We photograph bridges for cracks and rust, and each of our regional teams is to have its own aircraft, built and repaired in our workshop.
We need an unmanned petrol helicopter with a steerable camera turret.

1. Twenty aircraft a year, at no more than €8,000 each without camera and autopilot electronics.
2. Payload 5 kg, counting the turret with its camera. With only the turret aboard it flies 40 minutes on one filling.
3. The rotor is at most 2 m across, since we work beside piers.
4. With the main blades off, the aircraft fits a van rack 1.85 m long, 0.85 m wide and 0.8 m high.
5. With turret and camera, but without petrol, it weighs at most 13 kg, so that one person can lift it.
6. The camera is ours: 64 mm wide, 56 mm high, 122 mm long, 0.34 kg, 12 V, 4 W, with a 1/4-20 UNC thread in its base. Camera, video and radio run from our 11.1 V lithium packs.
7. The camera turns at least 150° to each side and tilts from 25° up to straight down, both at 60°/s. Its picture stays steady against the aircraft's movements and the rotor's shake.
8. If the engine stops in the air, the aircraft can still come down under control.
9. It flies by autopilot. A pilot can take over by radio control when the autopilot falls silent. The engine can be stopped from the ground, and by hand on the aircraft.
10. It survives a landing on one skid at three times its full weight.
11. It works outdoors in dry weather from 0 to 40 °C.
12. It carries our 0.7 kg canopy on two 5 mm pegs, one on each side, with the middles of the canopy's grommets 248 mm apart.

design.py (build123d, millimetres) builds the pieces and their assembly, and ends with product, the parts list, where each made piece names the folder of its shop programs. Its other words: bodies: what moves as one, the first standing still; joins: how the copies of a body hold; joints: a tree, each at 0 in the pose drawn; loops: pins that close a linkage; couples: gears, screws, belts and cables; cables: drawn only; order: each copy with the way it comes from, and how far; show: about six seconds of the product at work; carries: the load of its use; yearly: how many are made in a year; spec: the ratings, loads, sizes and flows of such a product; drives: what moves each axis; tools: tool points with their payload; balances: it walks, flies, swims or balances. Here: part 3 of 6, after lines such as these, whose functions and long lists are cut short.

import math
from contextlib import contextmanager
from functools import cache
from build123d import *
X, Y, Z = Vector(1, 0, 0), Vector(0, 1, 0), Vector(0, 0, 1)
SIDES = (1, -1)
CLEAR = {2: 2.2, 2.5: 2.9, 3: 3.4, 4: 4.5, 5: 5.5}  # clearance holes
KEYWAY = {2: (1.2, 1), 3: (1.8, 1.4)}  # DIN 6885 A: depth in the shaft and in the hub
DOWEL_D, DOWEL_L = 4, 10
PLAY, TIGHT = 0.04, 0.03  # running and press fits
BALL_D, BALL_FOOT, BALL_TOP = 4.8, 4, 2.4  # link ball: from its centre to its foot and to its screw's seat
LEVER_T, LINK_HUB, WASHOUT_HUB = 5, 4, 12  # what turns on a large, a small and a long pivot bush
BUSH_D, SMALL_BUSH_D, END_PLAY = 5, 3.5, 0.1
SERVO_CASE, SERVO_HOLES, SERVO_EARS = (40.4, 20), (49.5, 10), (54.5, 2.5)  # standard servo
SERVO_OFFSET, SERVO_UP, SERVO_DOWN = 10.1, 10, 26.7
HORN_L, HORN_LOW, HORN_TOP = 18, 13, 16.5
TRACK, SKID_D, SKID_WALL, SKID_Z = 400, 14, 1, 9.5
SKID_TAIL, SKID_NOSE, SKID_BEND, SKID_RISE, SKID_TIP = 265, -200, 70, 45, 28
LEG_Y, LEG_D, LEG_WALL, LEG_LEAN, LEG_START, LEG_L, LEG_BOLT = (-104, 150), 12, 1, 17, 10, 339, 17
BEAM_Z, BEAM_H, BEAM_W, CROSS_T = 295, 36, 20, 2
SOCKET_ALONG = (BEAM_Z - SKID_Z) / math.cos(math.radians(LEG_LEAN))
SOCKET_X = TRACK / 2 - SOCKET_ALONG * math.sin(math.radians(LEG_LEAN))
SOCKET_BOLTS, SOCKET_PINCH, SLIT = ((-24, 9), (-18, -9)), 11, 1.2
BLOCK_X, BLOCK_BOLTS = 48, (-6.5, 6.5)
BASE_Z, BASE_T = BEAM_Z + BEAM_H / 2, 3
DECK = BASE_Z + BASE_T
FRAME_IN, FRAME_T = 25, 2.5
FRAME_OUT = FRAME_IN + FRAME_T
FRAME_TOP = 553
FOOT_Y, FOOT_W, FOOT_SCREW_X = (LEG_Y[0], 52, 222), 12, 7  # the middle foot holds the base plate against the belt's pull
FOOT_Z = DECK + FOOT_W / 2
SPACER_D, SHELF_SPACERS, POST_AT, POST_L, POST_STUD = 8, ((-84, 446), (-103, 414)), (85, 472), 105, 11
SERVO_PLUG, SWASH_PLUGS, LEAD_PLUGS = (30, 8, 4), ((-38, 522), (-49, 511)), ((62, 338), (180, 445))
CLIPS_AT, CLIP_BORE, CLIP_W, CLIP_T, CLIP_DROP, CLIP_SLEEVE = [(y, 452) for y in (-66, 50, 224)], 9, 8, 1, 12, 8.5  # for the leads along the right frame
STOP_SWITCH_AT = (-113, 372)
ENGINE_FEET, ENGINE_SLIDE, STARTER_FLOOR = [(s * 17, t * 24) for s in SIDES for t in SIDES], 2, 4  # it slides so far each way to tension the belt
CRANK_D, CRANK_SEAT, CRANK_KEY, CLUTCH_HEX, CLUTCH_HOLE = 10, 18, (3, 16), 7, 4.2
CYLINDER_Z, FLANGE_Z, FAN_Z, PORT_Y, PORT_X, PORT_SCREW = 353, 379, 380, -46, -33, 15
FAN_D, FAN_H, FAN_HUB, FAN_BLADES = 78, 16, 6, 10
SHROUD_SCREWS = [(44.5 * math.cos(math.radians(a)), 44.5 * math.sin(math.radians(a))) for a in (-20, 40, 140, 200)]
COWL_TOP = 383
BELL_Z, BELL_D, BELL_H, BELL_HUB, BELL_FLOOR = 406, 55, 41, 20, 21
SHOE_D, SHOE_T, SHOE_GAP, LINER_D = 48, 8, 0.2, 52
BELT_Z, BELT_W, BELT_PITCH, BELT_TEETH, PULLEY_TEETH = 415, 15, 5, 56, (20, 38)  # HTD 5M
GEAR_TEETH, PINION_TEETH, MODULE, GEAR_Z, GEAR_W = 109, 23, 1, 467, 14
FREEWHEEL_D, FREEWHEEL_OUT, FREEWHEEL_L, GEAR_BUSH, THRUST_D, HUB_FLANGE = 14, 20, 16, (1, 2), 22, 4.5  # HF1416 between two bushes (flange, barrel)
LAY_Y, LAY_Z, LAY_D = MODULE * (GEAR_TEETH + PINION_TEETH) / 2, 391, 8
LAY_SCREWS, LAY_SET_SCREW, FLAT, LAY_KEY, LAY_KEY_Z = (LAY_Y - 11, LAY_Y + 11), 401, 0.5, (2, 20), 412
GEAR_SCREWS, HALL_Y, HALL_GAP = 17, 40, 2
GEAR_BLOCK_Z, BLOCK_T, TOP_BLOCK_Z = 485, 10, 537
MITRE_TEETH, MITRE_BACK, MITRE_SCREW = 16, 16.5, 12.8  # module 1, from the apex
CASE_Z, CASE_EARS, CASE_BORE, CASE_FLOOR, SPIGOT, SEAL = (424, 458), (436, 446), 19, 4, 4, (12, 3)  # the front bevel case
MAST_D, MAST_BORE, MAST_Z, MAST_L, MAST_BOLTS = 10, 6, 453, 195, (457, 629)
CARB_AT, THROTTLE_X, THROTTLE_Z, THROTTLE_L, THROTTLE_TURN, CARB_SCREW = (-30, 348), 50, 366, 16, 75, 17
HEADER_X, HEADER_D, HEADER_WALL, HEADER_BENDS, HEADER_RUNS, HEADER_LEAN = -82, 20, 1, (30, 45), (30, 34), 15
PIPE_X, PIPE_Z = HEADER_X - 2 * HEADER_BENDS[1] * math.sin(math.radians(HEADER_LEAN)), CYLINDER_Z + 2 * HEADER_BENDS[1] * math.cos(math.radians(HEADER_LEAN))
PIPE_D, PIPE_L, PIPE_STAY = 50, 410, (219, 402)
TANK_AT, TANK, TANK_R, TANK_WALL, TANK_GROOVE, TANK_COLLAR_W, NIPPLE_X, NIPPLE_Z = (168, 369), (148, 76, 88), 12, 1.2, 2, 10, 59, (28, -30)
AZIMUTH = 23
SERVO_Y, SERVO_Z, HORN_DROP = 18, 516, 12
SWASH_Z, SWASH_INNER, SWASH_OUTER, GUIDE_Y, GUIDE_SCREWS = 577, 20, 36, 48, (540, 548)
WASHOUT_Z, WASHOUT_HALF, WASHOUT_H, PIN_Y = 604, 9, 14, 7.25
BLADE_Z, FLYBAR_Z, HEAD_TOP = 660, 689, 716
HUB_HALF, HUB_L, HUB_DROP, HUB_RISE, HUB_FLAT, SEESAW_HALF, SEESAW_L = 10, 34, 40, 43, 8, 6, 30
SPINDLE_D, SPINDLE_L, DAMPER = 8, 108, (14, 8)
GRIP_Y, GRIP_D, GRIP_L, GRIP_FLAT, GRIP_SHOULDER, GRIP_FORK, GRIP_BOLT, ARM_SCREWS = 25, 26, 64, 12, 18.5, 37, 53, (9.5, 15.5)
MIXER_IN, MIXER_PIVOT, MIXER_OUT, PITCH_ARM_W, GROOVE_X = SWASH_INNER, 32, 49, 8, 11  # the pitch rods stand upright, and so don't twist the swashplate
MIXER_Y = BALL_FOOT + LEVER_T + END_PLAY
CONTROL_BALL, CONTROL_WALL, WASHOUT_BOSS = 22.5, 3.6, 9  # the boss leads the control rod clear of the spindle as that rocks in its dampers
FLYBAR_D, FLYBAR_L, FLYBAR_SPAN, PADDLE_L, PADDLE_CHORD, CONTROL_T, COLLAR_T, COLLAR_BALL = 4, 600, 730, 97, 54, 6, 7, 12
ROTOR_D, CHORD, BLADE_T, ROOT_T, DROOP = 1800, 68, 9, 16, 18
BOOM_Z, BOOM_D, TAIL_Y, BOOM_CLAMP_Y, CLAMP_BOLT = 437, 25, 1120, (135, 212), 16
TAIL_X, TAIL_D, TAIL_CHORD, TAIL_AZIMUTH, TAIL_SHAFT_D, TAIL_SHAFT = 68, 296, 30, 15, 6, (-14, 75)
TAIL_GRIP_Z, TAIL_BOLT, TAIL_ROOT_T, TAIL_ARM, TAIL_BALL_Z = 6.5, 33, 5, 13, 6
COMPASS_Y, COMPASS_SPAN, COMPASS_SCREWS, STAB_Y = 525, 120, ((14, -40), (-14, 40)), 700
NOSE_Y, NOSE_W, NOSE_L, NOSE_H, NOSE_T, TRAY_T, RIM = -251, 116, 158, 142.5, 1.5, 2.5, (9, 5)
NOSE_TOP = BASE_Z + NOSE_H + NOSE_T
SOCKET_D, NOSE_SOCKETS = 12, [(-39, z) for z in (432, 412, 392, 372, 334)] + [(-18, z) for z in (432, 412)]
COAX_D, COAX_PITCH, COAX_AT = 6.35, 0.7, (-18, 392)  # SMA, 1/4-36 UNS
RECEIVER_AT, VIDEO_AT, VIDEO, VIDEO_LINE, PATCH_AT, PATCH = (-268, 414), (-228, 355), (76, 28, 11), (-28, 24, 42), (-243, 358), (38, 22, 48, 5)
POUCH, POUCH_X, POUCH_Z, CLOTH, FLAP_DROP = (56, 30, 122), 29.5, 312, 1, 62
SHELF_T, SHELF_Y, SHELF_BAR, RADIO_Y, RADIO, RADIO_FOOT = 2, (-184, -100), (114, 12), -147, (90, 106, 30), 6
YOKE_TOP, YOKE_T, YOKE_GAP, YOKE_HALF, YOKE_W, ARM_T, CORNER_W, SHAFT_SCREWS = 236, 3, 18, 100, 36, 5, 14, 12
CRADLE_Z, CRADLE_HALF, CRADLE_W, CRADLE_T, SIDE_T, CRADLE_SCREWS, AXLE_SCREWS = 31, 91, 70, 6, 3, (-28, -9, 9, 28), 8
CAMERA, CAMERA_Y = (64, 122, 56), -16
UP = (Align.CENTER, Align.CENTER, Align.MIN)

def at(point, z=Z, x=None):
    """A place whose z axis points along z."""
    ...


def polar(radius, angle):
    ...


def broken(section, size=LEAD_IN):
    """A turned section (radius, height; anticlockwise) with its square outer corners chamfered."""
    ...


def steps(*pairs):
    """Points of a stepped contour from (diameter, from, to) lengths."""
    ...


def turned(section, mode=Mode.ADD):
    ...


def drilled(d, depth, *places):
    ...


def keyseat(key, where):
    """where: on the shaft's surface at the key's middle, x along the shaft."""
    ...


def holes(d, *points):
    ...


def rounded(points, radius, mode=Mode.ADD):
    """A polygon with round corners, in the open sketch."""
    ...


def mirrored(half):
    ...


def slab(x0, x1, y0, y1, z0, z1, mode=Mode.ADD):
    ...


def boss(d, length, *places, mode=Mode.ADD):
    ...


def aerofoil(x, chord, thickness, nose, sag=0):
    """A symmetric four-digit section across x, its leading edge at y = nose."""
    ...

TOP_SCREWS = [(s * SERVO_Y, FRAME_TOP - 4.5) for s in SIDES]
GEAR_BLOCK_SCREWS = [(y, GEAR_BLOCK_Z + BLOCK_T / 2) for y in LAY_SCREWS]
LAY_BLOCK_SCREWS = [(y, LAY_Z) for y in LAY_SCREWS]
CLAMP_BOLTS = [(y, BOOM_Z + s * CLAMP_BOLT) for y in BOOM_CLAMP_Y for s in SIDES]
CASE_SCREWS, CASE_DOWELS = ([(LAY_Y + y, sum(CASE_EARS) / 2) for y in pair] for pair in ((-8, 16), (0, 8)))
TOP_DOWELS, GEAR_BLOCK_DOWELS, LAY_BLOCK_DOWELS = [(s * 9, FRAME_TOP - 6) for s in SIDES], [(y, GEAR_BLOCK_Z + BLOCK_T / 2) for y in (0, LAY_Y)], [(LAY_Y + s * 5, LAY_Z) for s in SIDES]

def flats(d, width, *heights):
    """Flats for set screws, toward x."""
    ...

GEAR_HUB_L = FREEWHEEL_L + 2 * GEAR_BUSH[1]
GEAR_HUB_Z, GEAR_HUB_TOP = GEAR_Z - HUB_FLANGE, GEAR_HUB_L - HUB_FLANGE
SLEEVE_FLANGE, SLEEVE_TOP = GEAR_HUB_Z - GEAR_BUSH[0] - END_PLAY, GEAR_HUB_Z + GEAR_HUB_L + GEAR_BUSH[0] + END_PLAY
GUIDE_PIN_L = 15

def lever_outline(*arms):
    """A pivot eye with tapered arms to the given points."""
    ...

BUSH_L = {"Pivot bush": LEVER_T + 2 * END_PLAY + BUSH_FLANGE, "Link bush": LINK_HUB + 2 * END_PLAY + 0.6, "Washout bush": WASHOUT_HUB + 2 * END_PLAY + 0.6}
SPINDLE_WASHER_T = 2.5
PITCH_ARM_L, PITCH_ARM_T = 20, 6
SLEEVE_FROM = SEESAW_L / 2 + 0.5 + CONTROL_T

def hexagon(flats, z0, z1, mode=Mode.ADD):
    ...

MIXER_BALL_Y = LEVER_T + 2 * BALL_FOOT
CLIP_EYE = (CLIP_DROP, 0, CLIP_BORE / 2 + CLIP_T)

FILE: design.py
def make_cable_clip():
    """A P-clip: its screw lies on z, and the leads run along y."""
    with BuildPart() as clip:
        slab(-CLIP_W / 2, CLIP_DROP, -CLIP_W / 2, CLIP_W / 2, 0, 2 * CLIP_T)
        with Locations(at(CLIP_EYE, Y)):
            Cylinder(CLIP_BORE / 2 + CLIP_T, CLIP_W)
            Cylinder(CLIP_BORE / 2, CLIP_W, mode=Mode.SUBTRACT)
        drilled(CLEAR[3], 2 * CLIP_T, (0, 0, 2 * CLIP_T))
    return clip.part


def seam(size, radius, z, x=0):
    """The line where two parts of a bought case meet."""
    with BuildSketch(Plane.XY.offset(z)) as ring:
        with Locations((x, 0)):
            Rectangle(size[0] + 2, size[1] + 2)
            RectangleRounded(size[0] - 0.6, size[1] - 0.6, radius - 0.3, mode=Mode.SUBTRACT)
    extrude(ring.sketch, 0.4, mode=Mode.SUBTRACT)


def make_servo_plug():
    with BuildPart() as plug:
        add(make_pad(*SERVO_PLUG))
        slab(4, 4.4, -5, 5, SERVO_PLUG[2] - 0.4, SERVO_PLUG[2], Mode.SUBTRACT)
    return plug.part


def make_swash_ball():
    with BuildPart() as ball:
        Sphere(8)
        Box(20, 20, 9, mode=Mode.INTERSECT)
        Cylinder(MAST_D / 2, 10, mode=Mode.SUBTRACT)
    return ball.part


def make_swash_race():
    with BuildPart() as race:
        Cylinder(9.5, 6)
        Sphere(8.03, mode=Mode.SUBTRACT)
    return race.part


def make_servo():
    """The ears' underside lies on z = 0 and the output on z; the case's longer end is at -x."""
    with BuildPart() as case:
        with BuildSketch(Plane.XY.offset(-SERVO_DOWN)):
            with Locations((-SERVO_OFFSET, 0)):
                RectangleRounded(*SERVO_CASE, 1.2)
        extrude(amount=SERVO_DOWN + SERVO_UP)
        for z in (5 - SERVO_DOWN, -4):
            seam(SERVO_CASE, 1.2, z, -SERVO_OFFSET)
        with BuildSketch():
            with Locations((-SERVO_OFFSET, 0)):
                RectangleRounded(SERVO_EARS[0], SERVO_CASE[1] - 1, 1.5)
                with GridLocations(*SERVO_HOLES, 2, 2):
                    Circle(CLEAR[3] / 2, mode=Mode.SUBTRACT)
        extrude(amount=SERVO_EARS[1])
        boss(13, 1.6, (0, 0, SERVO_UP))
        boss(9, 1.2, (-8.5, 0, SERVO_UP))
        drilled(6, 5, (0, 0, SERVO_UP + 1.6))
        drilled(3.5, 1, *[at((s * 17 - SERVO_OFFSET, t * 7, -SERVO_DOWN), -Z) for s in SIDES for t in SIDES])
    return case.part


def make_servo_output():
    with BuildPart() as output:
        turned(steps((5.9, SERVO_UP - 3.3, HORN_TOP - 1), (3, HORN_TOP - 1, SERVO_UP), (0, SERVO_UP, SERVO_UP - 3.3)))
    return output.part


def make_servo_horn():
    with BuildPart() as horn:
        with BuildSketch(Plane.XY.offset(HORN_LOW)):
            with BuildLine():
                CenterArc((0, 0), 6, 0, 360)
                CenterArc((HORN_L, 0), 3.2, 0, 360)
            make_hull()
            holes(3.2, (0, 0))
            holes(2.05, (HORN_L, 0))
        extrude(amount=HORN_TOP - HORN_LOW)
        drilled(5.9, HORN_TOP - HORN_LOW - 1, at((0, 0, HORN_LOW), -Z))
    return horn.part


def make_engine():
    """Crankcase, cylinder and magneto; the origin lies on the crankshaft, under the feet."""
    axis, flange = CYLINDER_Z - DECK, FLANGE_Z - DECK
    with BuildPart() as engine:
        turned([(0, 14), (22, 14), (30, 20), (30, 36), (31.5, 36), (31.5, 38), (30, 38), (30, flange - 12), (44, flange - 5), (48.5, flange - 5), (48.5, flange), (0, flange)])
        boss(12, 44, *[(x, y, 0) for x, y in ENGINE_FEET])
        boss(42, 70, at((0, -16, axis), -Y))
        with BuildSketch(*[Plane.XZ.offset(y) for y in range(33, 68, 5)]) as fins:
            with Locations((0, axis)):
                RectangleRounded(58, 48, 6)
        extrude(fins.sketch, 1.8)
        for x in range(-20, 21, 5):
            slab(x - 0.9, x + 0.9, -86, -69, axis - 24, axis + 24)
        slab(PORT_X, 0, PORT_Y - 13, PORT_Y + 13, axis - 21, axis + 21)
        slab(0, 38, CARB_AT[0] - 21, CARB_AT[0] + 21, CARB_AT[1] - DECK - 11, CARB_AT[1] - DECK + 11)
        boss(9, 18, at((0, -86, axis), -Y))
        slab(-40, 40, -60, -45, flange - 1.5, flange + 1, Mode.SUBTRACT)
        drilled(12.1, flange, (0, 0, flange))
        drilled(17, 12, at((PORT_X, PORT_Y, axis), -X))
        drilled(4, 10, *[at((PORT_X, PORT_Y, axis + s * (PORT_SCREW + 0.5)), -X) for s in SIDES], *[at((38, CARB_AT[0] + s * CARB_SCREW, CARB_AT[1] - DECK), X) for s in SIDES])
        drilled(5, 14, *[at((x, y, 0), -Z) for x, y in ENGINE_FEET])
        drilled(3, 5, *[(x, y, flange) for x, y in SHROUD_SCREWS])
    return engine.part


def make_cylinder_cowl():
    """Leads the air down through the fins. It sits on the inlet's flange, and is open on the exhaust side."""
    with BuildPart() as cowl:
        with BuildSketch(Plane.XY.offset(CYLINDER_Z - 24)):
            rounded([(-23, -88.5), (31.5, -88.5), (31.5, -20), (-23, -20)], 6)
            Polygon((-30, PORT_Y), (40, PORT_Y), (40, 0), (-30, 0), align=None, mode=Mode.SUBTRACT)
        extrude(amount=COWL_TOP - CYLINDER_Z + 24)
        with BuildSketch(Plane.XY.offset(CYLINDER_Z - 24)):
            rounded([(-40, -87), (30, -87), (30, 0), (-40, 0)], 4.5)
        extrude(amount=49, mode=Mode.SUBTRACT)
        slab(-21, 21, -86, 0, CYLINDER_Z, COWL_TOP, Mode.SUBTRACT)
        slab(0, 38, CARB_AT[0] - 21, 0, CARB_AT[1] - 11, CARB_AT[1] + 11, Mode.SUBTRACT)
        drilled(11, 3, at((0, -89, CYLINDER_Z), -Y))
    return cowl.part


def make_crankshaft():
    fan = FAN_Z - DECK
    with BuildPart() as crank:
        turned(broken(steps((24, -12, 13.5), (12, 13.5, fan - 0.8), (18, fan - 0.8, fan), (CRANK_D, fan, fan + CRANK_SEAT), (0, fan + CRANK_SEAT, -12))))
        keyseat(CRANK_KEY, at((CRANK_D / 2, 0, fan + CRANK_SEAT / 2), X, Z))
        drilled(4, 12, (0, 0, fan + CRANK_SEAT))
    return crank.part


def make_starter():
    with BuildPart() as starter:
        turned([(0, -21), (27, -21), (35, -14), (35, 0), (16, 0), (16, -12), (0, -12)])
        boss(8, 20, at((30, 0, -9), X))
        boss(10, 40, at((52, -20, -9), Y))
        boss(17, STARTER_FLOOR, *[(x, y, -STARTER_FLOOR) for x, y in ENGINE_FEET])
        drilled(10.1, 21, *[(x, y, 0) for x, y in ENGINE_FEET])
        drilled(13, 21 - STARTER_FLOOR, *[at((x, y, -21), -Z) for x, y in ENGINE_FEET])
    return starter.part


def make_plug_cap():
    with BuildPart() as cap:
        turned(broken(steps((16, 0, 17), (0, 17, 14), (8.7, 14, 0)), 1))
    return cap.part

def make_carburettor():
    """z runs out from the cylinder, y up."""
    spindle, top = THROTTLE_X - 38, THROTTLE_Z - CARB_AT[1]
    with BuildPart() as body:
        slab(-21, 21, -10, 10, 0, 4)
        slab(-11, 11, -15, top - 4.5, 4, 26)
        boss(24, 14, (0, 0, 26))
        boss(22, 3, at((0, -15, 15), -Y))
        boss(5, 8, *[at((s * 11, t * 8, 18), s * X) for s in SIDES for t in SIDES])
        drilled(13, 14, (0, 0, 40))
        drilled(CLEAR[4], 4, (CARB_SCREW, 0, 4), (-CARB_SCREW, 0, 4))
        drilled(5.05, 10.5, at((0, top - 4.5, spindle), Y))
    return body.part


def make_throttle_lever():
    with BuildPart() as lever:
        with BuildSketch(Plane.XY.offset(-2.8)):
            lever_outline((THROTTLE_L, 0))
            holes(2, (THROTTLE_L, 0))
        extrude(amount=2.8)
        boss(5, 12, (0, 0, -14.8))
    return lever.part


def make_air_filter():
    with BuildPart() as element:
        turned([(12, 0), (16, 0), (16, 6), (26, 9), (26, 15), (22, 15), (22, 36), (0, 36), (0, 12), (12, 12)])
        with BuildSketch(Plane.XY.offset(15)):
            Polygon(*[polar(21.5 + 4 * (k % 2), 6 * k) for k in range(60)], align=None)
        extrude(amount=21)
    return element.part


def make_filter_cap():
    with BuildPart() as cap:
        turned([(0, 36), (26.5, 36), (26.5, 40), (24.5, 42), (22, 42), (21, 41), (0, 41.5)])
    return cap.part


def make_exhaust_coupling():
    ribs = [p for k in range(8) for p in ((13, 10 + 4 * k), (14.5, 11 + 4 * k), (14.5, 12 + 4 * k), (13, 13 + 4 * k))]
    socket, grip = HEADER_D / 2 + 0.05, HEADER_D / 2 - TIGHT  # welded on the header, pushed on the pipe
    with BuildPart() as sleeve:
        turned([(socket, 0), (13, 0), *ribs, (13, 52), (grip, 52), (grip, 26), (socket, 26)])
    return sleeve.part


def make_tuned_pipe():
    outside = [(HEADER_D / 2, 0), (HEADER_D / 2, 42), (PIPE_D / 2, 175), (PIPE_D / 2, 340), (7, 375), (7, PIPE_L)]
    with BuildPart() as pipe:
        turned(outside + [(r - 0.8, z) for r, z in outside[::-1]])
    return pipe.part


def make_pipe_clamp():
    tab = -FRAME_OUT - 2 * FRAME_IN - PIPE_X
    with BuildPart() as band:
        Cylinder(PIPE_D / 2 + 0.8, 12)
        slab(PIPE_D / 2, tab, PIPE_STAY[1] - PIPE_Z - 6, 0, -6, 6)
        Cylinder(PIPE_D / 2, 12, mode=Mode.SUBTRACT)
        drilled(CLEAR[5], tab - PIPE_D / 2, at((tab, PIPE_STAY[1] - PIPE_Z, 0), X))
    return band.part


def tank_body(inset):
    """The tank's shape so far under its skin, with a groove for each collar."""
    with BuildPart() as body:
        Box(*[size - 2 * inset for size in TANK])
        fillet(body.edges(), TANK_R - inset)
        with BuildSketch(*[Plane.YZ.offset(s * (FRAME_OUT + TANK_COLLAR_W / 2)) for s in SIDES]):
            Rectangle(2 * TANK[1], 2 * TANK[2])
            RectangleRounded(*[size - 2 * (TANK_GROOVE + inset) for size in TANK[1:]], TANK_R - TANK_GROOVE - inset, mode=Mode.SUBTRACT)
        extrude(amount=TANK_COLLAR_W / 2 + inset, both=True, mode=Mode.SUBTRACT)
    return body.part


def make_tank():
    with BuildPart() as tank:
        add(tank_body(0))
        add(tank_body(TANK_WALL), mode=Mode.SUBTRACT)
        boss(5, 8, *[at((NIPPLE_X, -TANK[1] / 2 + TANK_WALL / 2, z), -Y) for z in NIPPLE_Z])
    return tank.part


def make_pad(*size):
    with BuildPart() as pad:
        with BuildSketch():
            RectangleRounded(*size[:2], 1)
        extrude(amount=size[2])
    return pad.part


def pulley(teeth, pitch, width, bore, hub, hub_l, set_screw, key=0):
    """The belt's middle lies on z = 0, the hub under it. The keyed one has no flanges, so that the belt slides on."""
    tip = teeth * pitch / (2 * math.pi) - 0.12 * pitch
    with BuildPart() as wheel:
        with BuildSketch():
            Circle(tip)
            with PolarLocations(tip - 0.08 * pitch, teeth):
                Circle(0.32 * pitch, mode=Mode.SUBTRACT)
        extrude(amount=width / 2 + 0.4, both=True)
        if not key:
            boss(2 * tip + 0.9 * pitch + 1, 0.6, (0, 0, width / 2 + 0.4), (0, 0, -width / 2 - 1))
        if hub:
            boss(hub, hub_l + 0.5, (0, 0, -width / 2 - 0.5 - hub_l))
            boss(bore + 2.4, 0.5, (0, 0, -width / 2 - 1 - hub_l))
            drilled(set_screw, hub / 2, at((hub / 2, 0, -width / 2 - 1 - hub_l / 2), X))
        Cylinder(bore / 2, 80, mode=Mode.SUBTRACT)
        if key:
            slab(-key / 2, key / 2, 0, bore / 2 + KEYWAY[key][1], -40, 40, Mode.SUBTRACT)
    return wheel.part


def make_belt(pitch, teeth, wheels, width, span):
    """A toothed belt round a pulley at the origin and another on x."""
    r1, r2 = (n * pitch / (2 * math.pi) for n in wheels)
    lean = math.degrees(math.asin((r1 - r2) / span))
    run = span * math.cos(math.radians(lean))
    with BuildPart() as belt:
        with BuildSketch():
            for h, mode in ((0.22 * pitch, Mode.ADD), (-0.12 * pitch, Mode.SUBTRACT)):
                a, b = Vector(polar(r1 + h, 90 - lean)), Vector(polar(r2 + h, 90 - lean)) + X * span
                with BuildLine():
                    Line(a, b)
                    ThreePointArc(b, (span + r2 + h, 0), (b.X, -b.Y))
                    Line((b.X, -b.Y), (a.X, -a.Y))
                    ThreePointArc((a.X, -a.Y), (-r1 - h, 0), a)
                make_face(mode=mode)
            start, way = Vector(polar(r1 - 0.18 * pitch, 90 - lean)), Vector(polar(1, -lean))
            clear = [2.2 * math.sqrt(0.3 * pitch * r) for r in (r1, r2)]
            spots = [start + way * (clear[0] + k * pitch) for k in range(int((run - sum(clear)) / pitch) + 1)]
            with Locations(*[(p.X, s * p.Y) for p in spots for s in SIDES]):
                Circle(0.28 * pitch)
        extrude(amount=width / 2, both=True)
    return belt.part


def make_mitre_gear(bore):
    """Straight bevel teeth whose apex is the origin; the first tooth and the set screw lie on x."""
    r, inner, side = MODULE * MITRE_TEETH / 2, 0.72, math.sqrt(0.5)
    flank = [(-1.3, 0.9), (-0.45, 0.84), (0, 0.72), (0.5, 0.52), (0.95, 0.28)]  # height over the pitch cone, half thickness
    tooth = [Vector(r + h * side, s * w, r - h * side) for s in SIDES for h, w in flank[::s]]
    root = (r - 1.25 * side, r + 1.25 * side)
    with BuildPart() as gear:
        turned([(bore / 2, root[1] * inner), (root[0] * inner, root[1] * inner), root, (bore / 2 + 3.4, root[1] + 0.8), (bore / 2 + 3.4, MITRE_BACK - 0.5), (bore / 2 + 1, MITRE_BACK - 0.5), (bore / 2 + 1, MITRE_BACK), (bore / 2, MITRE_BACK)])
        with PolarLocations(0, MITRE_TEETH):
            add(Solid.make_loft([Wire.make_polygon([p * f for p in tooth]) for f in (inner + 0.01, 0.99)], ruled=True))
        drilled(3, 5, at((bore / 2 + 3.5, 0, MITRE_SCREW), X))
    return gear.part


def make_freewheel_sleeve():
    flange, top = SLEEVE_FLANGE - MAST_Z, SLEEVE_TOP - MAST_Z
    with BuildPart() as sleeve:
        turned(broken(steps((FREEWHEEL_D, 0, flange - 1), (THRUST_D, flange - 1, flange), (FREEWHEEL_D, flange, top), (MAST_D, top, 0))))
        drilled(3.1, FREEWHEEL_D, at((FREEWHEEL_D / 2, 0, MAST_BOLTS[0] - MAST_Z), X))
        for s in SIDES:
            slab(s * 6, s * FREEWHEEL_D, -7, 7, 0, flange - 1, Mode.SUBTRACT)
    return sleeve.part


HALL_REACH = GEAR_BLOCK_Z + BLOCK_T - GEAR_Z - GEAR_W - HALL_GAP


def make_hall_sensor():
    with BuildPart() as sensor:
        boss(5, HALL_REACH + 5, (0, 0, -HALL_REACH))
        hexagon(8, 0, 2.5)
    return sensor.part


def make_main_blade():
    """The origin lies on the bolt; x runs to the tip, y toward the leading edge."""
    tip, nose = ROTOR_D / 2 - GRIP_Y - GRIP_BOLT, 0.28 * CHORD
    with BuildPart() as blade:
        loft([aerofoil(14, 34, 11, 13), aerofoil(80, CHORD, BLADE_T, nose), aerofoil(tip, CHORD, BLADE_T - 1, nose, DROOP)], ruled=True)
        with BuildSketch():
            with Locations((6, 0)):
                SlotOverall(40, 27)
        extrude(amount=ROOT_T / 2, both=True)
        Cylinder(2.55, ROOT_T, mode=Mode.SUBTRACT)
    return blade.part


def make_tail_blade():
    tip = TAIL_D / 2 - TAIL_BOLT
    with BuildPart() as blade:
        loft([aerofoil(7, 14, 4, 5), aerofoil(24, TAIL_CHORD, 4.2, 9), aerofoil(tip - 14, TAIL_CHORD, 3.6, 9), aerofoil(tip, 8, 1.2, -13)], ruled=True)
        with BuildSketch():
            with Locations((2.5, 0)):
                SlotOverall(18, 13)
        extrude(amount=TAIL_ROOT_T / 2, both=True)
        Cylinder(1.55, TAIL_ROOT_T, mode=Mode.SUBTRACT)
    return blade.part


def make_case(size, radius, *threads):
    """A closed housing standing on z = 0; threads: (d, depth, x, y) in its underside."""
    with BuildPart() as case:
        Box(*size, align=UP)
        fillet(case.edges().filter_by(Axis.Z) + case.edges().group_by(Axis.Z)[-1], radius)
        for d, depth, x, y in threads:
            drilled(d, depth, at((x, y, 0), -Z))
    return case.part


COMPASS, COMPASS_LID_SCREWS = (38, 106, 22), [(s * 14, t * 48) for s in SIDES for t in SIDES]


def make_magnetometer():
    with BuildPart() as case:
        add(make_case(COMPASS, 1.5, *[(3, 6, *p) for p in COMPASS_SCREWS]))
        seam(COMPASS, 1.5, COMPASS[2] - 3)
        slab(-8, 8, -53, -47, 7, 15, Mode.SUBTRACT)
        drilled(5, 1.5, *[(x, y, COMPASS[2]) for x, y in COMPASS_LID_SCREWS])
    return case.part


def make_lid_screw():
    with BuildPart() as head:
        boss(5, 1.5, (0, 0, -1.5))
        slab(-1.4, 1.4, -0.3, 0.3, -1, 0, Mode.SUBTRACT)
        slab(-0.3, 0.3, -1.4, 1.4, -1, 0, Mode.SUBTRACT)
    return head.part


def make_gps_antenna():
    size = (40, 48, 14)
    with BuildPart() as case:
        add(make_case(size, 5))
        seam(size, 5, 2.5)
    return case.part


def make_video_connector():
    """An elbow on the transmitter's upper edge, a rigid line and an SMA coupling; x runs aft."""
    elbow, coupling, end = VIDEO_LINE
    with BuildPart() as connector:
        hexagon(8, 0, 3)
        slab(-3.5, 3.5, -3.5, 3.5, 3, 8)
        boss(4, end - elbow, at((0, 0, 4.8), X))
        boss(8, end - coupling - 5, at((coupling - elbow, 0, 4.8), X))
    return connector.part


def make_coax_socket():
    with BuildPart() as socket:
        turned(steps((4, -9, -NOSE_T - 2), (COAX_D, -NOSE_T - 2, 10), (4.6, 10, 8), (0, 8, -9)))
        hexagon(8, -NOSE_T - 2, -NOSE_T)
    return socket.part


def make_coax_plug():
    with BuildPart() as plug:
        hexagon(8, 4.5, 12.5)
        turned(steps((6, 12.5, 16), (4, 16, 22), (0, 22, 12.5)))
        drilled(COAX_D, 5.5, at((0, 0, 4.5), -Z))
    return plug.part


def make_breather():
    with BuildPart() as breather:
        turned(broken(steps((3, -6, 0), (5, 0, 3), (9, 3, 7), (0, 7, -6)), 0.5))
    return breather.part


def make_compass_plug():
    with BuildPart() as plug:
        with BuildSketch():
            rounded(mirrored([(6, -34), (16, -16), (16, 0)]), 1.5)
        extrude(amount=7, both=True)
        slab(-8, 8, 0, 5.5, -4 - TIGHT, 4 + TIGHT)
        boss(8, 8, at((0, -33, 0), -Y))
        boss(3, 14, *[at((s * 12.5, -14, 0), -Y) for s in SIDES])
        boss(5, 7, *[at((s * 12.5, -28, 0), -Y) for s in SIDES])
    return plug.part


def make_radio_antenna():
    with BuildPart() as antenna:
        turned(broken(steps((16, -48, 0), (6, 0, 10), (0, 10, -48)), 1.2))
    return antenna.part


def make_pouch():
    """Its back lies on y = 0; it is open at the top."""
    with BuildPart() as pouch:
        Box(*POUCH, align=(Align.CENTER, Align.MAX, Align.MIN))
        fillet(pouch.edges().filter_by(lambda e: e.center().Y < -1 and e.center().Z < POUCH[2] - 1), 6)
        offset(amount=-CLOTH, openings=pouch.faces().sort_by(Axis.Z)[-1])
    return pouch.part


def make_pouch_flap():
    top, front = POUCH[2] + 5, -POUCH[1] - CLOTH
    with BuildPart() as flap:
        with BuildSketch(Plane.YZ):
            rounded([(0, 0), (0, top), (front, top), (front, 0)], 5)
            rounded([(-CLOTH, 0), (-CLOTH, top - CLOTH), (front + CLOTH, top - CLOTH), (front + CLOTH, 0)], 5 - CLOTH, Mode.SUBTRACT)
            Polygon((5, -1), (5, POUCH[2]), (-10, POUCH[2]), (-10, top - FLAP_DROP), (-40, top - FLAP_DROP), (-40, -1), align=None, mode=Mode.SUBTRACT)
        extrude(amount=POUCH[0] / 2 - 1, both=True)
    return flap.part


def make_battery():
    with BuildPart() as pack:
        Box(POUCH[0] - 2 * CLOTH, POUCH[1] - 2 * CLOTH, POUCH[2] + 5 - 2 * CLOTH, align=UP)
        fillet(pack.edges(), 5.2)
    return pack.part


def make_battery_plug():
    with BuildPart() as plug:
        Box(27, 9, 13, align=(Align.MIN, Align.CENTER, Align.CENTER))
        Box(22, 8, 12, align=(Align.MAX, Align.CENTER, Align.CENTER))
        slab(-7, 7, -5.5, 0, -2, 2)
    return plug.part


def make_panel_socket():
    with BuildPart() as socket:
        turned(broken(steps((8, -12, -7), (SOCKET_D, -7, 0), (15, 0, 1.5), (SOCKET_D, 1.5, 7), (9, 7, 2), (0, 2, -12))))
    return socket.part


def make_cable_plug():
    with BuildPart() as plug:
        turned(broken([*steps((15, 2, 11), (12, 11, 24)), (4, 30), (4, 36), *steps((0, 36, 7), (SOCKET_D, 7, 2))], 0.5))
    return plug.part


def make_fuse_holder(reach):
    with BuildPart() as holder:
        turned(broken(steps((10, -reach, -7), (SOCKET_D, -7, 0), (16, 0, 2.5), (12, 2.5, 9), (0, 9, -reach)), 0.5))
    return holder.part


def make_toggle_switch():
    with BuildPart() as switch:
        slab(-6.5, 6.5, -4, 4, -13, -3)
        slab(-5, 5, -0.4, 0.4, -18, -13)
        boss(8, 3 - NOSE_T, (0, 0, -3))
        boss(6, 8, (0, 0, -3))
        turned([(0, 5), (1.35, 5), (1.65, 13.5), (0.8, 14.7), (0, 14.7)])
    return switch.part


def make_lamp():
    with BuildPart() as lamp:
        turned([(0, 0), (1.9, 0), (1.9, 1), (1.5, 1), (1.5, 3.7), (1.1, 4.7), (0, 5.2)])
        slab(-1.5, 1.5, -0.25, 0.25, -4, 0)
    return lamp.part


def make_grommet():
    with BuildPart() as grommet:
        turned(steps((12, -NOSE_T - 1.5, -NOSE_T), (9, -NOSE_T, 0), (12, 0, 1.5), (6.5, 1.5, -NOSE_T - 1.5)))
    return grommet.part


def make_cable_bush():
    with BuildPart() as bush:
        turned(broken(steps((16, -1, 0), (13 + 2 * TIGHT, 0, YOKE_T), (10.5, YOKE_T, -1)), 0.25))
    return bush.part


def make_patch_antenna():
    with BuildPart() as patch:
        with BuildSketch():
            rounded(mirrored([(PATCH[0] / 2, -PATCH[2] / 2), (PATCH[1] / 2, PATCH[2] / 2)]), 3)
        extrude(amount=PATCH[3])
    return patch.part


def make_gear_motor(d, length, screw):
    """Its face lies on z = 0, the body below."""
    with BuildPart() as motor:
        turned(broken(steps((d - 4, -length, 3 - length), (d - 0.6, 3 - length, -0.42 * length), (d, -0.42 * length, 0), (7 - PLAY, 0, 2), (4.05, 2, -8), (0, -8, -length))))
        drilled(2, 4, (screw, 0, 0), (-screw, 0, 0))
    return motor.part


def make_motor_shaft(length, flat):
    with BuildPart() as shaft:
        boss(4, length + 7.9, (0, 0, -7.9))
        flats(4, 6, flat)
    return shaft.part


def make_camera():
    """It stands on z = 0 and looks toward -y; 1/4-20 UNC thread under the tilt axis."""
    width, length, height = CAMERA
    with BuildPart() as camera:
        with Locations((0, CAMERA_Y, 0)):
            Box(*CAMERA, align=UP)
        fillet(camera.edges().filter_by(Axis.Y), 6)
        fillet(camera.faces().filter_by(Axis.Y).edges(), 2)
        slab(5 - width / 2, width / 2 - 5, CAMERA_Y - length / 2, CAMERA_Y - length / 2 + 2, 5, height - 5, Mode.SUBTRACT)
        slab(-9, 9, CAMERA_Y - 22, CAMERA_Y + 22, height - 0.8, height, Mode.SUBTRACT)
        drilled(6.35, 7, at((0, 0, 0), -Z))
        boss(9, 8, *[at((x, CAMERA_Y + length / 2, height - 18), Y) for x in (-14, 14)])
    return camera.part


def make_camera_face():
    with BuildPart() as face:
        Box(CAMERA[0] - 10, CAMERA[2] - 10, 1.5, align=UP)
        drilled(27, 1.5, (0, 0, 1.5))
    return face.part


def make_camera_lens():
    with BuildPart() as lens:
        turned([(0, 0), (13.5, 0), (13.5, 2.5), (10.5, 2.5), (9, 0.8), (0, 1.8)])
    return lens.part


def make_camera_screw():
    with BuildPart() as screw:
        turned(steps((6.35, -CRADLE_T - 5.5, 0), (12, 0, 2.5), (0, 2.5, -CRADLE_T - 5.5)))
        slab(-7, 7, -0.7, 0.7, 1.2, 2.5, Mode.SUBTRACT)
    return screw.part


# ---------------------------------------------------------------- where each copy goes, in the order of assembly
PLACES, BODIES, JOINS, JOINTS, LOOPS, ORDER = {}, {"frame": []}, [], [], [], []
OPEN = [ORDER]
HEAD = Rot(0, 0, AZIMUTH)
TAIL = Pos(0, TAIL_Y, BOOM_Z) * Rot(TAIL_AZIMUTH, 0, 0)


def xyz(v):
    return [round(c, 4) for c in Vector(v)]


def axis_of(where, way=Z):
    return (where * Pos(way)).position - where.position


def place(piece, where, body="frame"):
    PLACES.setdefault(piece, []).append(where)
    name = f"{piece}-{len(PLACES[piece])}"
    BODIES.setdefault(body, []).append(name)
    return name


def step(names, way=None, travel=40, **how):
    OPEN[-1].append({"put": [names] if isinstance(names, str) else list(names), **({"from": xyz(Vector(way).normalized()), "travel": travel} if way is not None else {}), **how})


def put(piece, where, way=None, travel=40, body="frame", **how):
    name = place(piece, where, body)
    step(name, way, travel, **how)
    return name


@contextmanager
def group(name, way=None, travel=40, **how):
    """What is built aside, and then fitted as one."""
    OPEN.append([])
    yield
    ORDER.append({"group": name, "steps": OPEN.pop()})
    step("@" + name, way, travel, **how)


def fasten(piece, *seats, body="frame"):
    """Screws, nuts and pins go in along their own axes."""
    travel = 8 + float(piece.rpartition("x")[2]) if "x" in piece.split()[-1] else 28 if "Panel" in piece else 14
    return [put(piece, where, axis_of(where), travel, body) for where in seats]


def bolt(screw, grip, *seats, body="frame"):
    """A screw through so much, with a lock nut behind."""
    names = fasten(screw, *seats, body=body)
    fasten("Lock nut " + screw.split()[-1].partition("x")[0], *[where * at((0, 0, -grip), -Z) for where in seats], body=body)
    return names


def join(how, first, *others):
    JOINS.extend([first, other, how] for other in others)


def bearing(size, where, way, shaft_body, housing, housing_body="frame", travel=25):
    """Sets a bearing into its housing, and gives the inner ring."""
    # Seats are H7 with retaining compound, shafts k5; both are drawn size on size
    inner, outer = place(f"Bearing {size} inner", where, shaft_body), place(f"Bearing {size} outer", where, housing_body)
    step([inner, outer], axis_of(where) * way, travel)
    join("press", housing, outer)
    return inner


def joint(name, kind, on, where, span=None, moves=None, **more):
    JOINTS.append({"name": name, "type": kind, "on": on, "moves": moves or name, "at": xyz(where.position), "axis": xyz(axis_of(where)), **({"range": span} if span else {}), **more})


def loop(first, second, where):
    LOOPS.append({"between": [first, second], "type": "ball", "at": xyz(where.position), "axis": xyz(axis_of(where))})


def key(sizes, where, body):
    """where: on the shaft's surface at the key's middle, x along the shaft."""
    put("Key {}x{}".format(*sizes), where * Pos(0, 0, -KEYWAY[sizes[0]][0]), axis_of(where), 8, body)


def dowels(block, points):
    for pin, (y, z) in zip(("Dowel 4x10", "Diamond pin"), points):
        join("press", block, put(pin, at((DOWEL_L - FRAME_OUT, y, z), -X), -X, 15))


def pivot(bush, screw, face, body):
    """A bush clamped on a face; the lever turns on it."""
    put(bush, face, axis_of(face), 14, body)
    fasten(screw, face * Pos(0, 0, BUSH_L[bush]), body=body)


def ball_screws(*ends):
    for ball, body in ends:
        fasten("Screw M2x10", ball * Pos(0, 0, BALL_TOP), body=body)


def toward(ball, other):
    """The place of a link on this ball whose shank points at the other."""
    along = (other.position - ball.position).normalized()
    axis = axis_of(ball)
    return at(ball.position, axis - along * axis.dot(along), along)


def link_ends(name, first, second):
    """Screws a ball link on each end of a rod; an end is its ball's place and the body that carries it."""
    links = []
    for (ball, body), (other, _) in ((first, second), (second, first)):
        links.append(place("Ball link", toward(ball, other), name))
        step([links[-1], place("Link ball", ball, body)], ball.position - other.position, 20)
    joint(name, "ball", first[1], at(first[0].position, second[0].position - first[0].position))
    loop(name, second[1], second[0])


def linkage(piece, name, first, second, way=None):
    a, b = first[0].position, second[0].position
    put(piece, at((a + b) / 2, b - a), way, 120, name)
    link_ends(name, first, second)


def servo(where, name, way):
    step([place("Servo", where), place("Servo output", where, name)], way, 45)


def servo_screws(where, screw, face):
    seats = [where * Pos(s * SERVO_HOLES[0] / 2 - SERVO_OFFSET, t * SERVO_HOLES[1] / 2, 0) * face for s in SIDES for t in SIDES]
    return seats if screw is None else fasten(screw, *seats)


def horn_ball(horn, inside=False):
    return horn * (at((HORN_L, 0, HORN_LOW - BALL_FOOT), -Z) if inside else at((HORN_L, 0, HORN_TOP + BALL_FOOT)))


def horn_bolt(ball, body):
    """A ball is bolted through its horn."""
    fasten("Screw M2x12", ball * Pos(0, 0, BALL_TOP), body=body)
    put("Nut M2", ball * at((0, 0, HORN_LOW - HORN_TOP - BALL_FOOT), -Z), -axis_of(ball), 4, body)


def fix_horn(horn, copy, name, span=None, **more):
    join("press", copy, next(n for n in BODIES[name] if n.startswith("Servo output")))  # a 25-tooth spline
    fasten("Button screw M3x5", horn * Pos(0, 0, HORN_TOP), body=name)
    joint(name, "hinge", "frame", horn * Pos(0, 0, SERVO_UP), span, **more)


def meshing(angle, line, teeth, other):
    """The angle of a wheel of other teeth that lies along line from one standing at angle."""
    return line + 180 + 180 / other - ((angle - line) % (360 / teeth)) * teeth / other


def on_frames(points, out=0):
    return [at((s * (FRAME_OUT + out), y, z), s * X) for s in SIDES for y, z in points]


def left_of(points):
    return on_frames(points)[:len(points)]


def right_of(points):
    return on_frames(points)[len(points):]


def leg_place(side, y):
    return Pos(side * TRACK / 2, y, SKID_Z) * Rot(0, 0, 90 - 90 * side) * Rot(0, -LEG_LEAN, 0)


SOCKETS, CLAMPS = {}, []


def build_beams():
    for k, y in enumerate(LEG_Y):
        with group(f"beam {k + 1}", -Z):
            put("Cross plate", at((0, y + BEAM_W / 2 + CROSS_T, BEAM_Z), -Y))
            for s in SIDES:
                SOCKETS[s, y] = put("Leg socket", leg_place(s, y) * Pos(0, 0, SOCKET_ALONG), -Y)
                put("Beam block", Pos(s * BLOCK_X, y, BEAM_Z), -Y)
            put("Cross plate", at((0, y - BEAM_W / 2, BEAM_Z), -Y), -Y)
            spots = [(s * (SOCKET_X + x), z) for s in SIDES for x, z in SOCKET_BOLTS] + [(s * BLOCK_X + x, 0) for s in SIDES for x in BLOCK_BOLTS]
            bolt("Screw M3x30", BEAM_W + 2 * CROSS_T, *[at((x, y - BEAM_W / 2 - CROSS_T, BEAM_Z + z), -Y) for x, z in spots])
        fasten("Screw M4x12", *[Pos(s * BLOCK_X, y, DECK) for s in SIDES])


def build_skids():
    for s in SIDES:
        with group("left skid" if s > 0 else "right skid", -axis_of(leg_place(s, 0)), 90):
            put("Skid", Pos(s * TRACK / 2, 0, SKID_Z))
            for y in LEG_Y:
                leg = leg_place(s, y)
                put("Skid tee", leg, Y, SKID_TAIL - y + 25)
                join("clamp", SOCKETS[s, y], put("Leg", leg * Pos(0, 0, LEG_START), axis_of(leg)))
                bolt("Screw M3x20", LEG_D, leg * at((LEG_D / 2, 0, LEG_BOLT), X))
                bolt("Screw M3x25", 2 * SKID_Z + 1, at((s * (TRACK / 2 + SKID_Z + 0.5), y, SKID_Z), s * X))
        bolt("Screw M3x30", BEAM_W + 2 * CROSS_T, *[at((s * SOCKET_X, y - BEAM_W / 2 - CROSS_T, BEAM_Z), -Y) for y in LEG_Y])
        fasten("Screw M4x20", *[leg_place(s, y) * at((SOCKET_PINCH, -BEAM_W / 2, SOCKET_ALONG), -Y) for y in LEG_Y])


def build_engine():
    put("Base plate", Pos(0, 0, BASE_Z))
    for y in FOOT_Y:
        put("Frame foot", Pos(0, y, FOOT_Z), Z)
        fasten("Screw M4x12", *[at((s * FOOT_SCREW_X, y, BASE_Z), -Z) for s in SIDES])
    with group("engine", Z, 60):
        step([place("Engine", Pos(0, 0, DECK)), place("Cylinder cowl", Pos()), place("Crankshaft", Pos(0, 0, DECK), "crankshaft")])
        key(CRANK_KEY, at((CRANK_D / 2, 0, FAN_Z + CRANK_SEAT / 2), X, Z), "crankshaft")
        put("Fan", Pos(0, 0, FAN_Z), Z, body="crankshaft")
        shaft = put("Clutch shaft", Pos(0, 0, FAN_Z + FAN_HUB), Z, body="crankshaft")
        put("Shroud", Pos(0, 0, FLANGE_Z), Z, 70)
        fasten("Screw M3x25", *[Pos(x, y, FLANGE_Z + 21) for x, y in SHROUD_SCREWS])
        with group("bell", Z, 50):
            bell = put("Clutch bell", Pos(0, 0, BELL_Z), body="clutch bell")
            join("glue", bell, put("Engine pulley", Pos(0, 0, BELL_Z + BELT_W / 2 + 1.5), -Z, body="clutch bell"))  # retaining compound, for 150 C
            join("glue", bell, put("Clutch liner", Pos(0, 0, BELL_Z + BELL_FLOOR), Z, body="clutch bell"))
            join("press", shaft, bearing("688", Pos(0, 0, BELL_Z), -1, "crankshaft", bell, "clutch bell", 35))
            put("Bell sleeve", Pos(0, 0, BELL_Z + 5), Z, 45, "crankshaft")
            join("press", shaft, bearing("688", Pos(0, 0, BELL_Z + BELL_FLOOR - 5), 1, "crankshaft", bell, "clutch bell", 35))
        put("Clutch shoes", Pos(0, 0, BELL_Z + BELL_FLOOR), Z, body="crankshaft")
        put("Large washer M4", Pos(0, 0, BELL_Z + BELL_FLOOR + SHOE_T + 2), Z, 20, "crankshaft")
        fasten("Screw M4x50", Pos(0, 0, BELL_Z + BELL_FLOOR + SHOE_T + 3), body="crankshaft")
        join("press", "Engine-1", put("Plug cap", at((0, -90, CYLINDER_Z), -Y), -Y))
    put("Recoil starter", Pos(0, 0, BASE_Z), -Z)
    for x, y in ENGINE_FEET:
        put("Starter sleeve", at((x, y, BASE_Z), -Z), -Z, 25)
    fasten("Screw M5x20", *[at((x, y, BASE_Z - STARTER_FLOOR - 1), -Z) for x, y in ENGINE_FEET])
    joint("crankshaft", "hinge", "frame", Pos(0, 0, CYLINDER_Z))
    joint("clutch", "hinge", "frame", Pos(0, 0, BELL_Z + 2.5), None, "clutch bell")


MITRE_PITCH = 360 / MITRE_TEETH
MITRE_LAG = (TAIL_AZIMUTH + MITRE_PITCH / 2) % MITRE_PITCH - MITRE_PITCH / 2  # how far the tail gears stand from a tooth on the pitch point
LAYSHAFT = Pos(0, LAY_Y, 0) * Rot(0, 0, -MITRE_LAG)
TUBE = Pos(0, 0, BOOM_Z) * Rot(0, MITRE_LAG + MITRE_PITCH / 2, 0)


def set_screw(size, length, where, radius, body):
    """where: on the shaft's axis, x toward the screw; its tip bears at radius."""
    fasten(f"Set screw M{size}x{length}", where * at((radius + length, 0, 0), X), body=body)


def canopy_post(where):
    post = put("Canopy post", where, axis_of(where), 20)
    join("press", post, put("Post grommet", where * Pos(0, 0, POST_L - 12), axis_of(where), 20))


def build_drive():
    feet, blocks = [(y, FOOT_Z) for y in FOOT_Y[:2]], TOP_SCREWS + GEAR_BLOCK_SCREWS + LAY_BLOCK_SCREWS + CASE_SCREWS
    put("Right frame", at((-FRAME_OUT, 0, 0), X, Y), -X, 60)
    fasten("Screw M4x12", *right_of(feet))
    gear = Rot(0, 0, meshing(-MITRE_LAG, 270, PINION_TEETH, GEAR_TEETH))
    with group("transmission", X, 110):
        block = put("Gear block", Pos(0, 0, GEAR_BLOCK_Z))
        dowels(block, GEAR_BLOCK_DOWELS)
        rings = [bearing("6800", Pos(0, 0, GEAR_BLOCK_Z), -1, "rotor", block)]
        lay_rings = [bearing("688", Pos(0, LAY_Y, GEAR_BLOCK_Z), -1, "layshaft", block)]
        fasten("Hall sensor", Pos(0, HALL_Y, GEAR_BLOCK_Z + BLOCK_T))
        with group("layshaft", -Z, 30):
            shaft = put("Layshaft", LAYSHAFT * Pos(0, 0, LAY_Z), body="layshaft")
            put("Layshaft mitre gear", LAYSHAFT * Pos(0, 0, BOOM_Z), -Z, 80, "layshaft")
            set_screw(3, 4, LAYSHAFT * Pos(0, 0, BOOM_Z + MITRE_SCREW), LAY_D / 2 - FLAT, "layshaft")
            with group("bevel case", -Z, 80):  # a third full of grease
                case = put("Bevel case", Pos(0, LAY_Y, BOOM_Z))
                dowels(case, CASE_DOWELS)
                join("press", case, put("Shaft seal", Pos(0, LAY_Y, CASE_Z[0]), -Z, 10))
            key(LAY_KEY, LAYSHAFT * at((0, LAY_D / 2, LAY_KEY_Z), Y, Z), "layshaft")
            put("Layshaft pulley", LAYSHAFT * Pos(0, 0, BELT_Z), -Z, 50, "layshaft")
            set_screw(4, 6, LAYSHAFT * Pos(0, 0, LAY_SET_SCREW + 0.25), LAY_D / 2 - FLAT, "layshaft")
            # The endless belt is hung round the layshaft before block and frame shut it in, and led over the bell, with the engine slid aft, as the group goes in
            put("Drive belt", at((0, 0, BELT_Z), Z, Y), in_place="wound")
            with group("layshaft block", -Z, 20):
                dowels(block := put("Layshaft block", Pos(0, LAY_Y, LAY_Z)), LAY_BLOCK_DOWELS)
                lay_rings.append(bearing("688", Pos(0, LAY_Y, LAY_Z), 1, "layshaft", block))
        with group("main gear", -Y, 90):
            hub = put("Gear hub", gear * Pos(0, 0, GEAR_Z), body="rotor")
            cup = put("Freewheel cup", Pos(0, 0, GEAR_HUB_Z + GEAR_BUSH[1]), Z, body="rotor")
            for end in (at((0, 0, GEAR_HUB_Z), -Z), Pos(0, 0, GEAR_HUB_Z + GEAR_HUB_L)):
                join("press", hub, put("Gear bush", end, axis_of(end), 10, "rotor"))
            put("Freewheel sleeve", HEAD * Pos(0, 0, MAST_Z), -Z, body="rotor")
            put("Gear washer", Pos(0, 0, SLEEVE_TOP), Z, 10, "rotor")
            wheel = put("Main gear", gear * Pos(0, 0, GEAR_Z), Z, body="rotor")
            fasten("Screw M3x20", *[gear * Pos(*polar(GEAR_SCREWS, a), GEAR_Z + GEAR_W) for a in range(0, 360, 90)], body="rotor")
            join("press", wheel, put("Magnet", gear * Pos(HALL_Y, 0, GEAR_Z + GEAR_W - 2), Z, 10, "rotor"))
        mast = put("Mast", HEAD * Pos(0, 0, MAST_Z), -Z, 210, "rotor")
        bolt("Screw M3x20", 12, HEAD * at((6, 0, MAST_BOLTS[0]), X), body="rotor")
        with group("top block", Z, 125):
            dowels(block := put("Top block", Pos(0, 0, TOP_BLOCK_Z)), TOP_DOWELS)
            rings.append(bearing("6800", Pos(0, 0, FRAME_TOP - 5), 1, "rotor", block))
        put("Mast collar", HEAD * Pos(0, 0, FRAME_TOP), Z, 110, "rotor")
        set_screw(3, 4, HEAD * Pos(0, 0, FRAME_TOP + 3.75), MAST_D / 2, "rotor")
    join("press", hub, cup)
    join("press", mast, *rings)
    join("press", shaft, *lay_rings)
    fasten("Screw M3x10", *right_of(blocks))
    stay = right_of([PIPE_STAY])[0]
    put("Post spacer", at((-FRAME_IN, *POST_AT), X), X)
    canopy_post(right_of([POST_AT])[0])
    put("Post spacer", stay, -X)
    fasten("Screw M5x12", stay * at((0, 0, -FRAME_T), -Z))
    with group("left side", X, 60):
        put("Left frame", at((FRAME_IN, 0, 0), X, Y))
        put("Stop switch", at((FRAME_IN + NOSE_T, *STOP_SWITCH_AT), X, Z), -X, 30)
        fasten("Panel nut M6", *left_of([STOP_SWITCH_AT]))
    fasten("Screw M3x10", *left_of(blocks))
    fasten("Screw M4x12", *left_of(feet))
    canopy_post(left_of([POST_AT])[0])
    put("Shelf", Pos(0, 0, NOSE_TOP), Z, 70)
    for y, z in SHELF_SPACERS:
        put("Spacer", at((-FRAME_IN, y, z), X), -Y, 80)
        fasten("Screw M3x12", *on_frames([(y, z)], SHELF_T))
    for y in BOOM_CLAMP_Y:
        CLAMPS.extend(put("Boom clamp", at((0, y, BOOM_Z), Y, s * X), Z, 60) for s in SIDES)
    bolt("Screw M3x60", 2 * FRAME_OUT, *left_of(CLAMP_BOLTS))  # drawn up when the boom is in
    joint("rotor", "hinge", "frame", Pos(0, 0, FRAME_TOP - 2.5))
    joint("layshaft", "hinge", "frame", Pos(0, LAY_Y, GEAR_BLOCK_Z + 2.5))


SWASH = Pos(0, 0, SWASH_Z)
SWASH_SERVOS = {"front servo": (-1, True), "rear servo": (1, True), "left servo": (1, False), "right servo": (-1, False)}  # its frame; whether its horn is inside

def build_swashplate():
    with group("swashplate", Z, 100):
        outer = put("Swash outer ring", SWASH, body="swash outer")
        ring = bearing("6805", SWASH * Pos(0, 0, -12), 1, "swash inner", outer, "swash outer")
        inner = put("Swash inner ring", HEAD * SWASH, Z, body="swash inner")
        step([race := place("Swash race", SWASH, "swash inner"), place("Swash ball", SWASH, "swash ball")], Z, 20)
    join("press", inner, ring, race)
    joint("collective", "slide", "rotor", SWASH, None, "swash ball")
    joint("cyclic", "ball", "swash ball", SWASH, None, "swash inner")
    joint("swash bearing", "hinge", "swash inner", SWASH * Pos(0, 0, -8.5), None, "swash outer")
    for name, (s, inside) in SWASH_SERVOS.items():
        y, out, way = (s * SERVO_Y, -s * X, s) if inside else (-s * SERVO_Y, s * X, s)
        origin = (s * (FRAME_OUT + SERVO_EARS[1] * inside), y, SERVO_Z + SERVO_OFFSET)
        where, horn = at(origin, out, Z), at(origin, out, (0, *polar(1, 90 - 90 * way - way * HORN_DROP)))
        radial = s * Y if inside else s * X
        low, high = (horn_ball(horn, not inside), name), (SWASH * at(radial * SWASH_OUTER, radial), "swash outer")
        servo(where, name, s * X)
        servo_screws(where, "Screw M3x12", at((0, 0, 0), -Z) if inside else Pos(0, 0, SERVO_EARS[1]))
        with group(name + " rod", **({"path": [xyz(out * 3.5), xyz(radial * 90 + Z * 25 * (s > 0))]} if inside else {"way": out})):
            copy = put("Servo horn", horn, body=name)
            with group(name + " link", axis_of(low[0]), 20):
                linkage("Servo rod", name + " rod", low, high)
            horn_bolt(*low)
        # Collective takes -10 to 35 degrees, and cyclic about 15 more at each end; the other servos then stand at part collective
        others = {other: 13 for other in ("left servo", "right servo") if other != name} | ({} if inside else {"front servo": -13})
        fix_horn(horn, copy, name, [-48, 25] if inside else [-25, 48], after=others)
        if radial == Y:
            put("Guide pin", high[0] * Pos(0, 0, BALL_TOP), Y, 20, "swash outer")
            put("Guide roller", high[0] * Pos(0, 0, BALL_TOP + 3.5), Y, 20, "guide roller")
            fasten("Screw M2x25", high[0] * Pos(0, 0, BALL_TOP + GUIDE_PIN_L), body="swash outer")
            joint("guide roller", "slide", "swash outer", at((0, GUIDE_Y, SWASH_Z), Y))
        else:
            ball_screws(high)


def build_head():
    halves = [(k + 1, HEAD * Rot(0, 0, 180 * k)) for k in range(2)]
    ends = {}
    with group("washout", Z, 80):
        put("Washout base", HEAD * Pos(0, 0, WASHOUT_Z), body="washout")
        joint("washout", "slide", "rotor", Pos(0, 0, WASHOUT_Z))
        for k, half in halves:
            arm, link = f"washout arm {k}", f"washout link {k}"
            face, ball = half * at((WASHOUT_HALF, 0, WASHOUT_Z), X, Y), half * at((0, -SWASH_INNER, SWASH_Z), -Y, Z)
            eye = half * at((WASHOUT_HUB / 2 + END_PLAY, -SWASH_INNER, WASHOUT_Z), -X)
            with group(arm, axis_of(face), 30):
                put("Washout arm", face * Pos(0, 0, END_PLAY), body=arm)
                step([place("Washout link", ball, link), place("Washout ball", ball, "swash inner")], axis_of(eye), 20)
                pivot("Washout bush", "Screw M2x20", eye, arm)
            pivot("Pivot bush", "Button screw M3x10", face, "washout")
            joint(arm, "hinge", "washout", face * Pos(0, 0, 2.6))
            joint(link, "hinge", arm, eye * Pos(0, 0, WASHOUT_HUB / 2 + END_PLAY))
            loop(link, "swash inner", ball)
            ends[k] = ball, "swash inner"
    ball_screws(*ends.values())
    with group("rotor head", Z, 70):
        hub = put("Rotor hub", HEAD * Pos(0, 0, BLADE_Z), body="rotor")
        for k, half in halves:
            join("press", hub, put("Dowel 2x24", half * Pos(0, PIN_Y, BLADE_Z - HUB_DROP - 18), -Z, 20, "rotor"))
        put("Stop button", Pos(0, 0, BLADE_Z + HUB_RISE), Z, 20, "rotor")
        fasten("Screw M3x10", Pos(0, 0, BLADE_Z + HUB_RISE + 6), body="rotor")
        with group("seesaw", axis_of(HEAD, X), 45):
            seesaw = put("Seesaw", HEAD * at((-SEESAW_L / 2, 0, FLYBAR_Z), X, Y), body="seesaw")
            rings = [bearing("684", half * at((SEESAW_L / 2 - 4, 0, FLYBAR_Z), X), 1, "flybar", seesaw, "seesaw") for _, half in halves]
        for k, half in halves:
            pivot("Pivot bush", "Button screw M3x10", half * at((0, SEESAW_HALF, FLYBAR_Z), Y), "seesaw")
        join("press", put("Flybar", HEAD * at((0, 0, FLYBAR_Z), X), axis_of(HEAD, X), FLYBAR_L / 2 + 40, "flybar"), *rings)
        for k, half in halves:
            along, out = lambda x, way=Y: half * at((x, 0, FLYBAR_Z), X, way), axis_of(half, X)
            put("Control arm", along(SEESAW_L / 2), out, FLYBAR_L / 2, "flybar")
            set_screw(3, 4, along(SEESAW_L / 2 + 0.5 + CONTROL_T / 2, -Y), FLYBAR_D / 2, "flybar")
            put("Flybar sleeve", along(SLEEVE_FROM), out, FLYBAR_L / 2, "flybar")
            put("Link collar", along(MIXER_OUT, -Y), out, FLYBAR_L / 2, "flybar")
            set_screw(3, 4, along(MIXER_OUT), FLYBAR_D / 2, "flybar")
            put("Flybar weight", along(FLYBAR_SPAN / 2 - PADDLE_L - 8, Z), out, 60, "flybar")
            set_screw(3, 5, along(FLYBAR_SPAN / 2 - PADDLE_L - 4, Z), FLYBAR_D / 2, "flybar")
            with group(f"paddle {k}", out, 50):  # set level, and jammed against the weight
                root = half * Pos(FLYBAR_SPAN / 2 - PADDLE_L, 0, FLYBAR_Z)
                join("press", put("Paddle", root, body="flybar"), *fasten("Insert M4x8", root * at((0, 0, 0), -X), body="flybar"))
    bolt("Screw M3x22", 2 * HUB_FLAT, HEAD * at((HUB_FLAT, 0, MAST_BOLTS[1]), X), body="rotor")
    joint("teeter", "hinge", "rotor", HEAD * at((0, 0, FLYBAR_Z), Y), [-15, 15], "seesaw", holds_by="load")
    joint("paddle pitch", "hinge", "seesaw", HEAD * at((0, 0, FLYBAR_Z), X), None, "flybar")
    for k, half in halves:
        low = half * at((WASHOUT_HALF + END_PLAY + LEVER_T + WASHOUT_BOSS + BALL_FOOT, CONTROL_BALL, WASHOUT_Z), X), f"washout arm {k}"
        high = half * at((0, CONTROL_BALL, FLYBAR_Z), Y), "flybar"
        with group(f"control rod {k}", axis_of(half, (1, 1, 0))):
            linkage("Control rod", f"control rod {k}", low, high)
        ball_screws(low, high)
    for k, half in halves:
        join("press", hub, put("Damper", half * at((0, DAMPER[1] - HUB_L / 2, BLADE_Z), -Y), axis_of(half, -Y), 25, "rotor"))
    spindle = put("Spindle", HEAD * at((0, -SPINDLE_L / 2, BLADE_Z), Y), axis_of(HEAD, Y), 100, "rotor")  # it rocks a little in its dampers
    for k, half in halves:
        grip, mixer, link = f"blade {k}", f"mixer {k}", f"flybar link {k}"
        root, out = half * at((0, -GRIP_Y, BLADE_Z), -Y, X), axis_of(half, -Y)
        face = half * at((MIXER_PIVOT, -MIXER_Y, BLADE_Z), Y, X)
        put("Step washer", half * at((0, -HUB_L / 2, BLADE_Z), -Y), out, 50, "rotor")
        with group(f"grip {k}", out, 60):
            body = put("Blade grip", root, body=grip)
            join("press", spindle, bearing("688", root, -1, "rotor", body, grip), bearing("688", root * Pos(0, 0, GRIP_SHOULDER), 1, "rotor", body, grip, 55))
            put("Thrust shim", root * Pos(0, 0, GRIP_SHOULDER + 5), out, 50, grip)
            step([place("Thrust race", root * Pos(0, 0, GRIP_SHOULDER + 5.5), grip), place("Thrust cage", root * Pos(0, 0, GRIP_SHOULDER + 7.2), "rotor")], out, 50)
            put("Pitch arm", root, axis_of(root, X), 20, grip)
            fasten("Screw M3x10", *[root * at((GROOVE_X + PITCH_ARM_T, 0, z), X) for z in ARM_SCREWS], body=grip)
            put("Mixing lever", face * Pos(0, 0, END_PLAY), -out, 20, mixer)
            pivot("Pivot bush", "Screw M3x12", face, grip)
        end = half * at((0, -SPINDLE_L / 2, BLADE_Z), -Y)
        put("Spindle washer", end, out, 45, "rotor")
        put("Screw M4x12", end * Pos(0, 0, SPINDLE_WASHER_T), out, 55, "rotor")
        joint(f"blade pitch {k}", "hinge", "rotor", half * at((0, -GRIP_Y - 12, BLADE_Z), -Y), None, grip)
        joint(mixer, "hinge", grip, face * Pos(0, 0, 2.6))
        low, high = (half * at((SWASH_INNER, 0, SWASH_Z), X), "swash inner"), (half * at((MIXER_IN, 0, BLADE_Z), Y), mixer)
        with group(f"pitch rod {k}", axis_of(half, (1, 0.6, 0)), 50):
            linkage("Pitch rod", f"pitch rod {k}", low, high)
        ball_screws(low, high)
        low, high = (half * at((MIXER_OUT, -MIXER_BALL_Y, BLADE_Z), -Y), mixer), (half * at((MIXER_OUT, -COLLAR_BALL, FLYBAR_Z), -Y), "flybar")
        step([place("Flybar link", toward(low[0], high[0]), link), *[place("Flybar link ball", *end) for end in (low, high)]], axis_of(half, X), 30)
        ball_screws(low, high)
        joint(link, "ball", mixer, at(low[0].position, high[0].position - low[0].position))
        loop(link, "flybar", high[0])
    put("Swash guide", SWASH * Pos(0, GUIDE_Y, 0), Y)
    fasten("Tapping screw 2.9x9.5", *on_frames([(GUIDE_Y, z) for z in GUIDE_SCREWS]))
    LOOPS.append({"between": ["frame", "guide roller"], "type": "slot", "at": [0, GUIDE_Y, SWASH_Z], "axis": xyz(Y), "along": xyz(Z)})
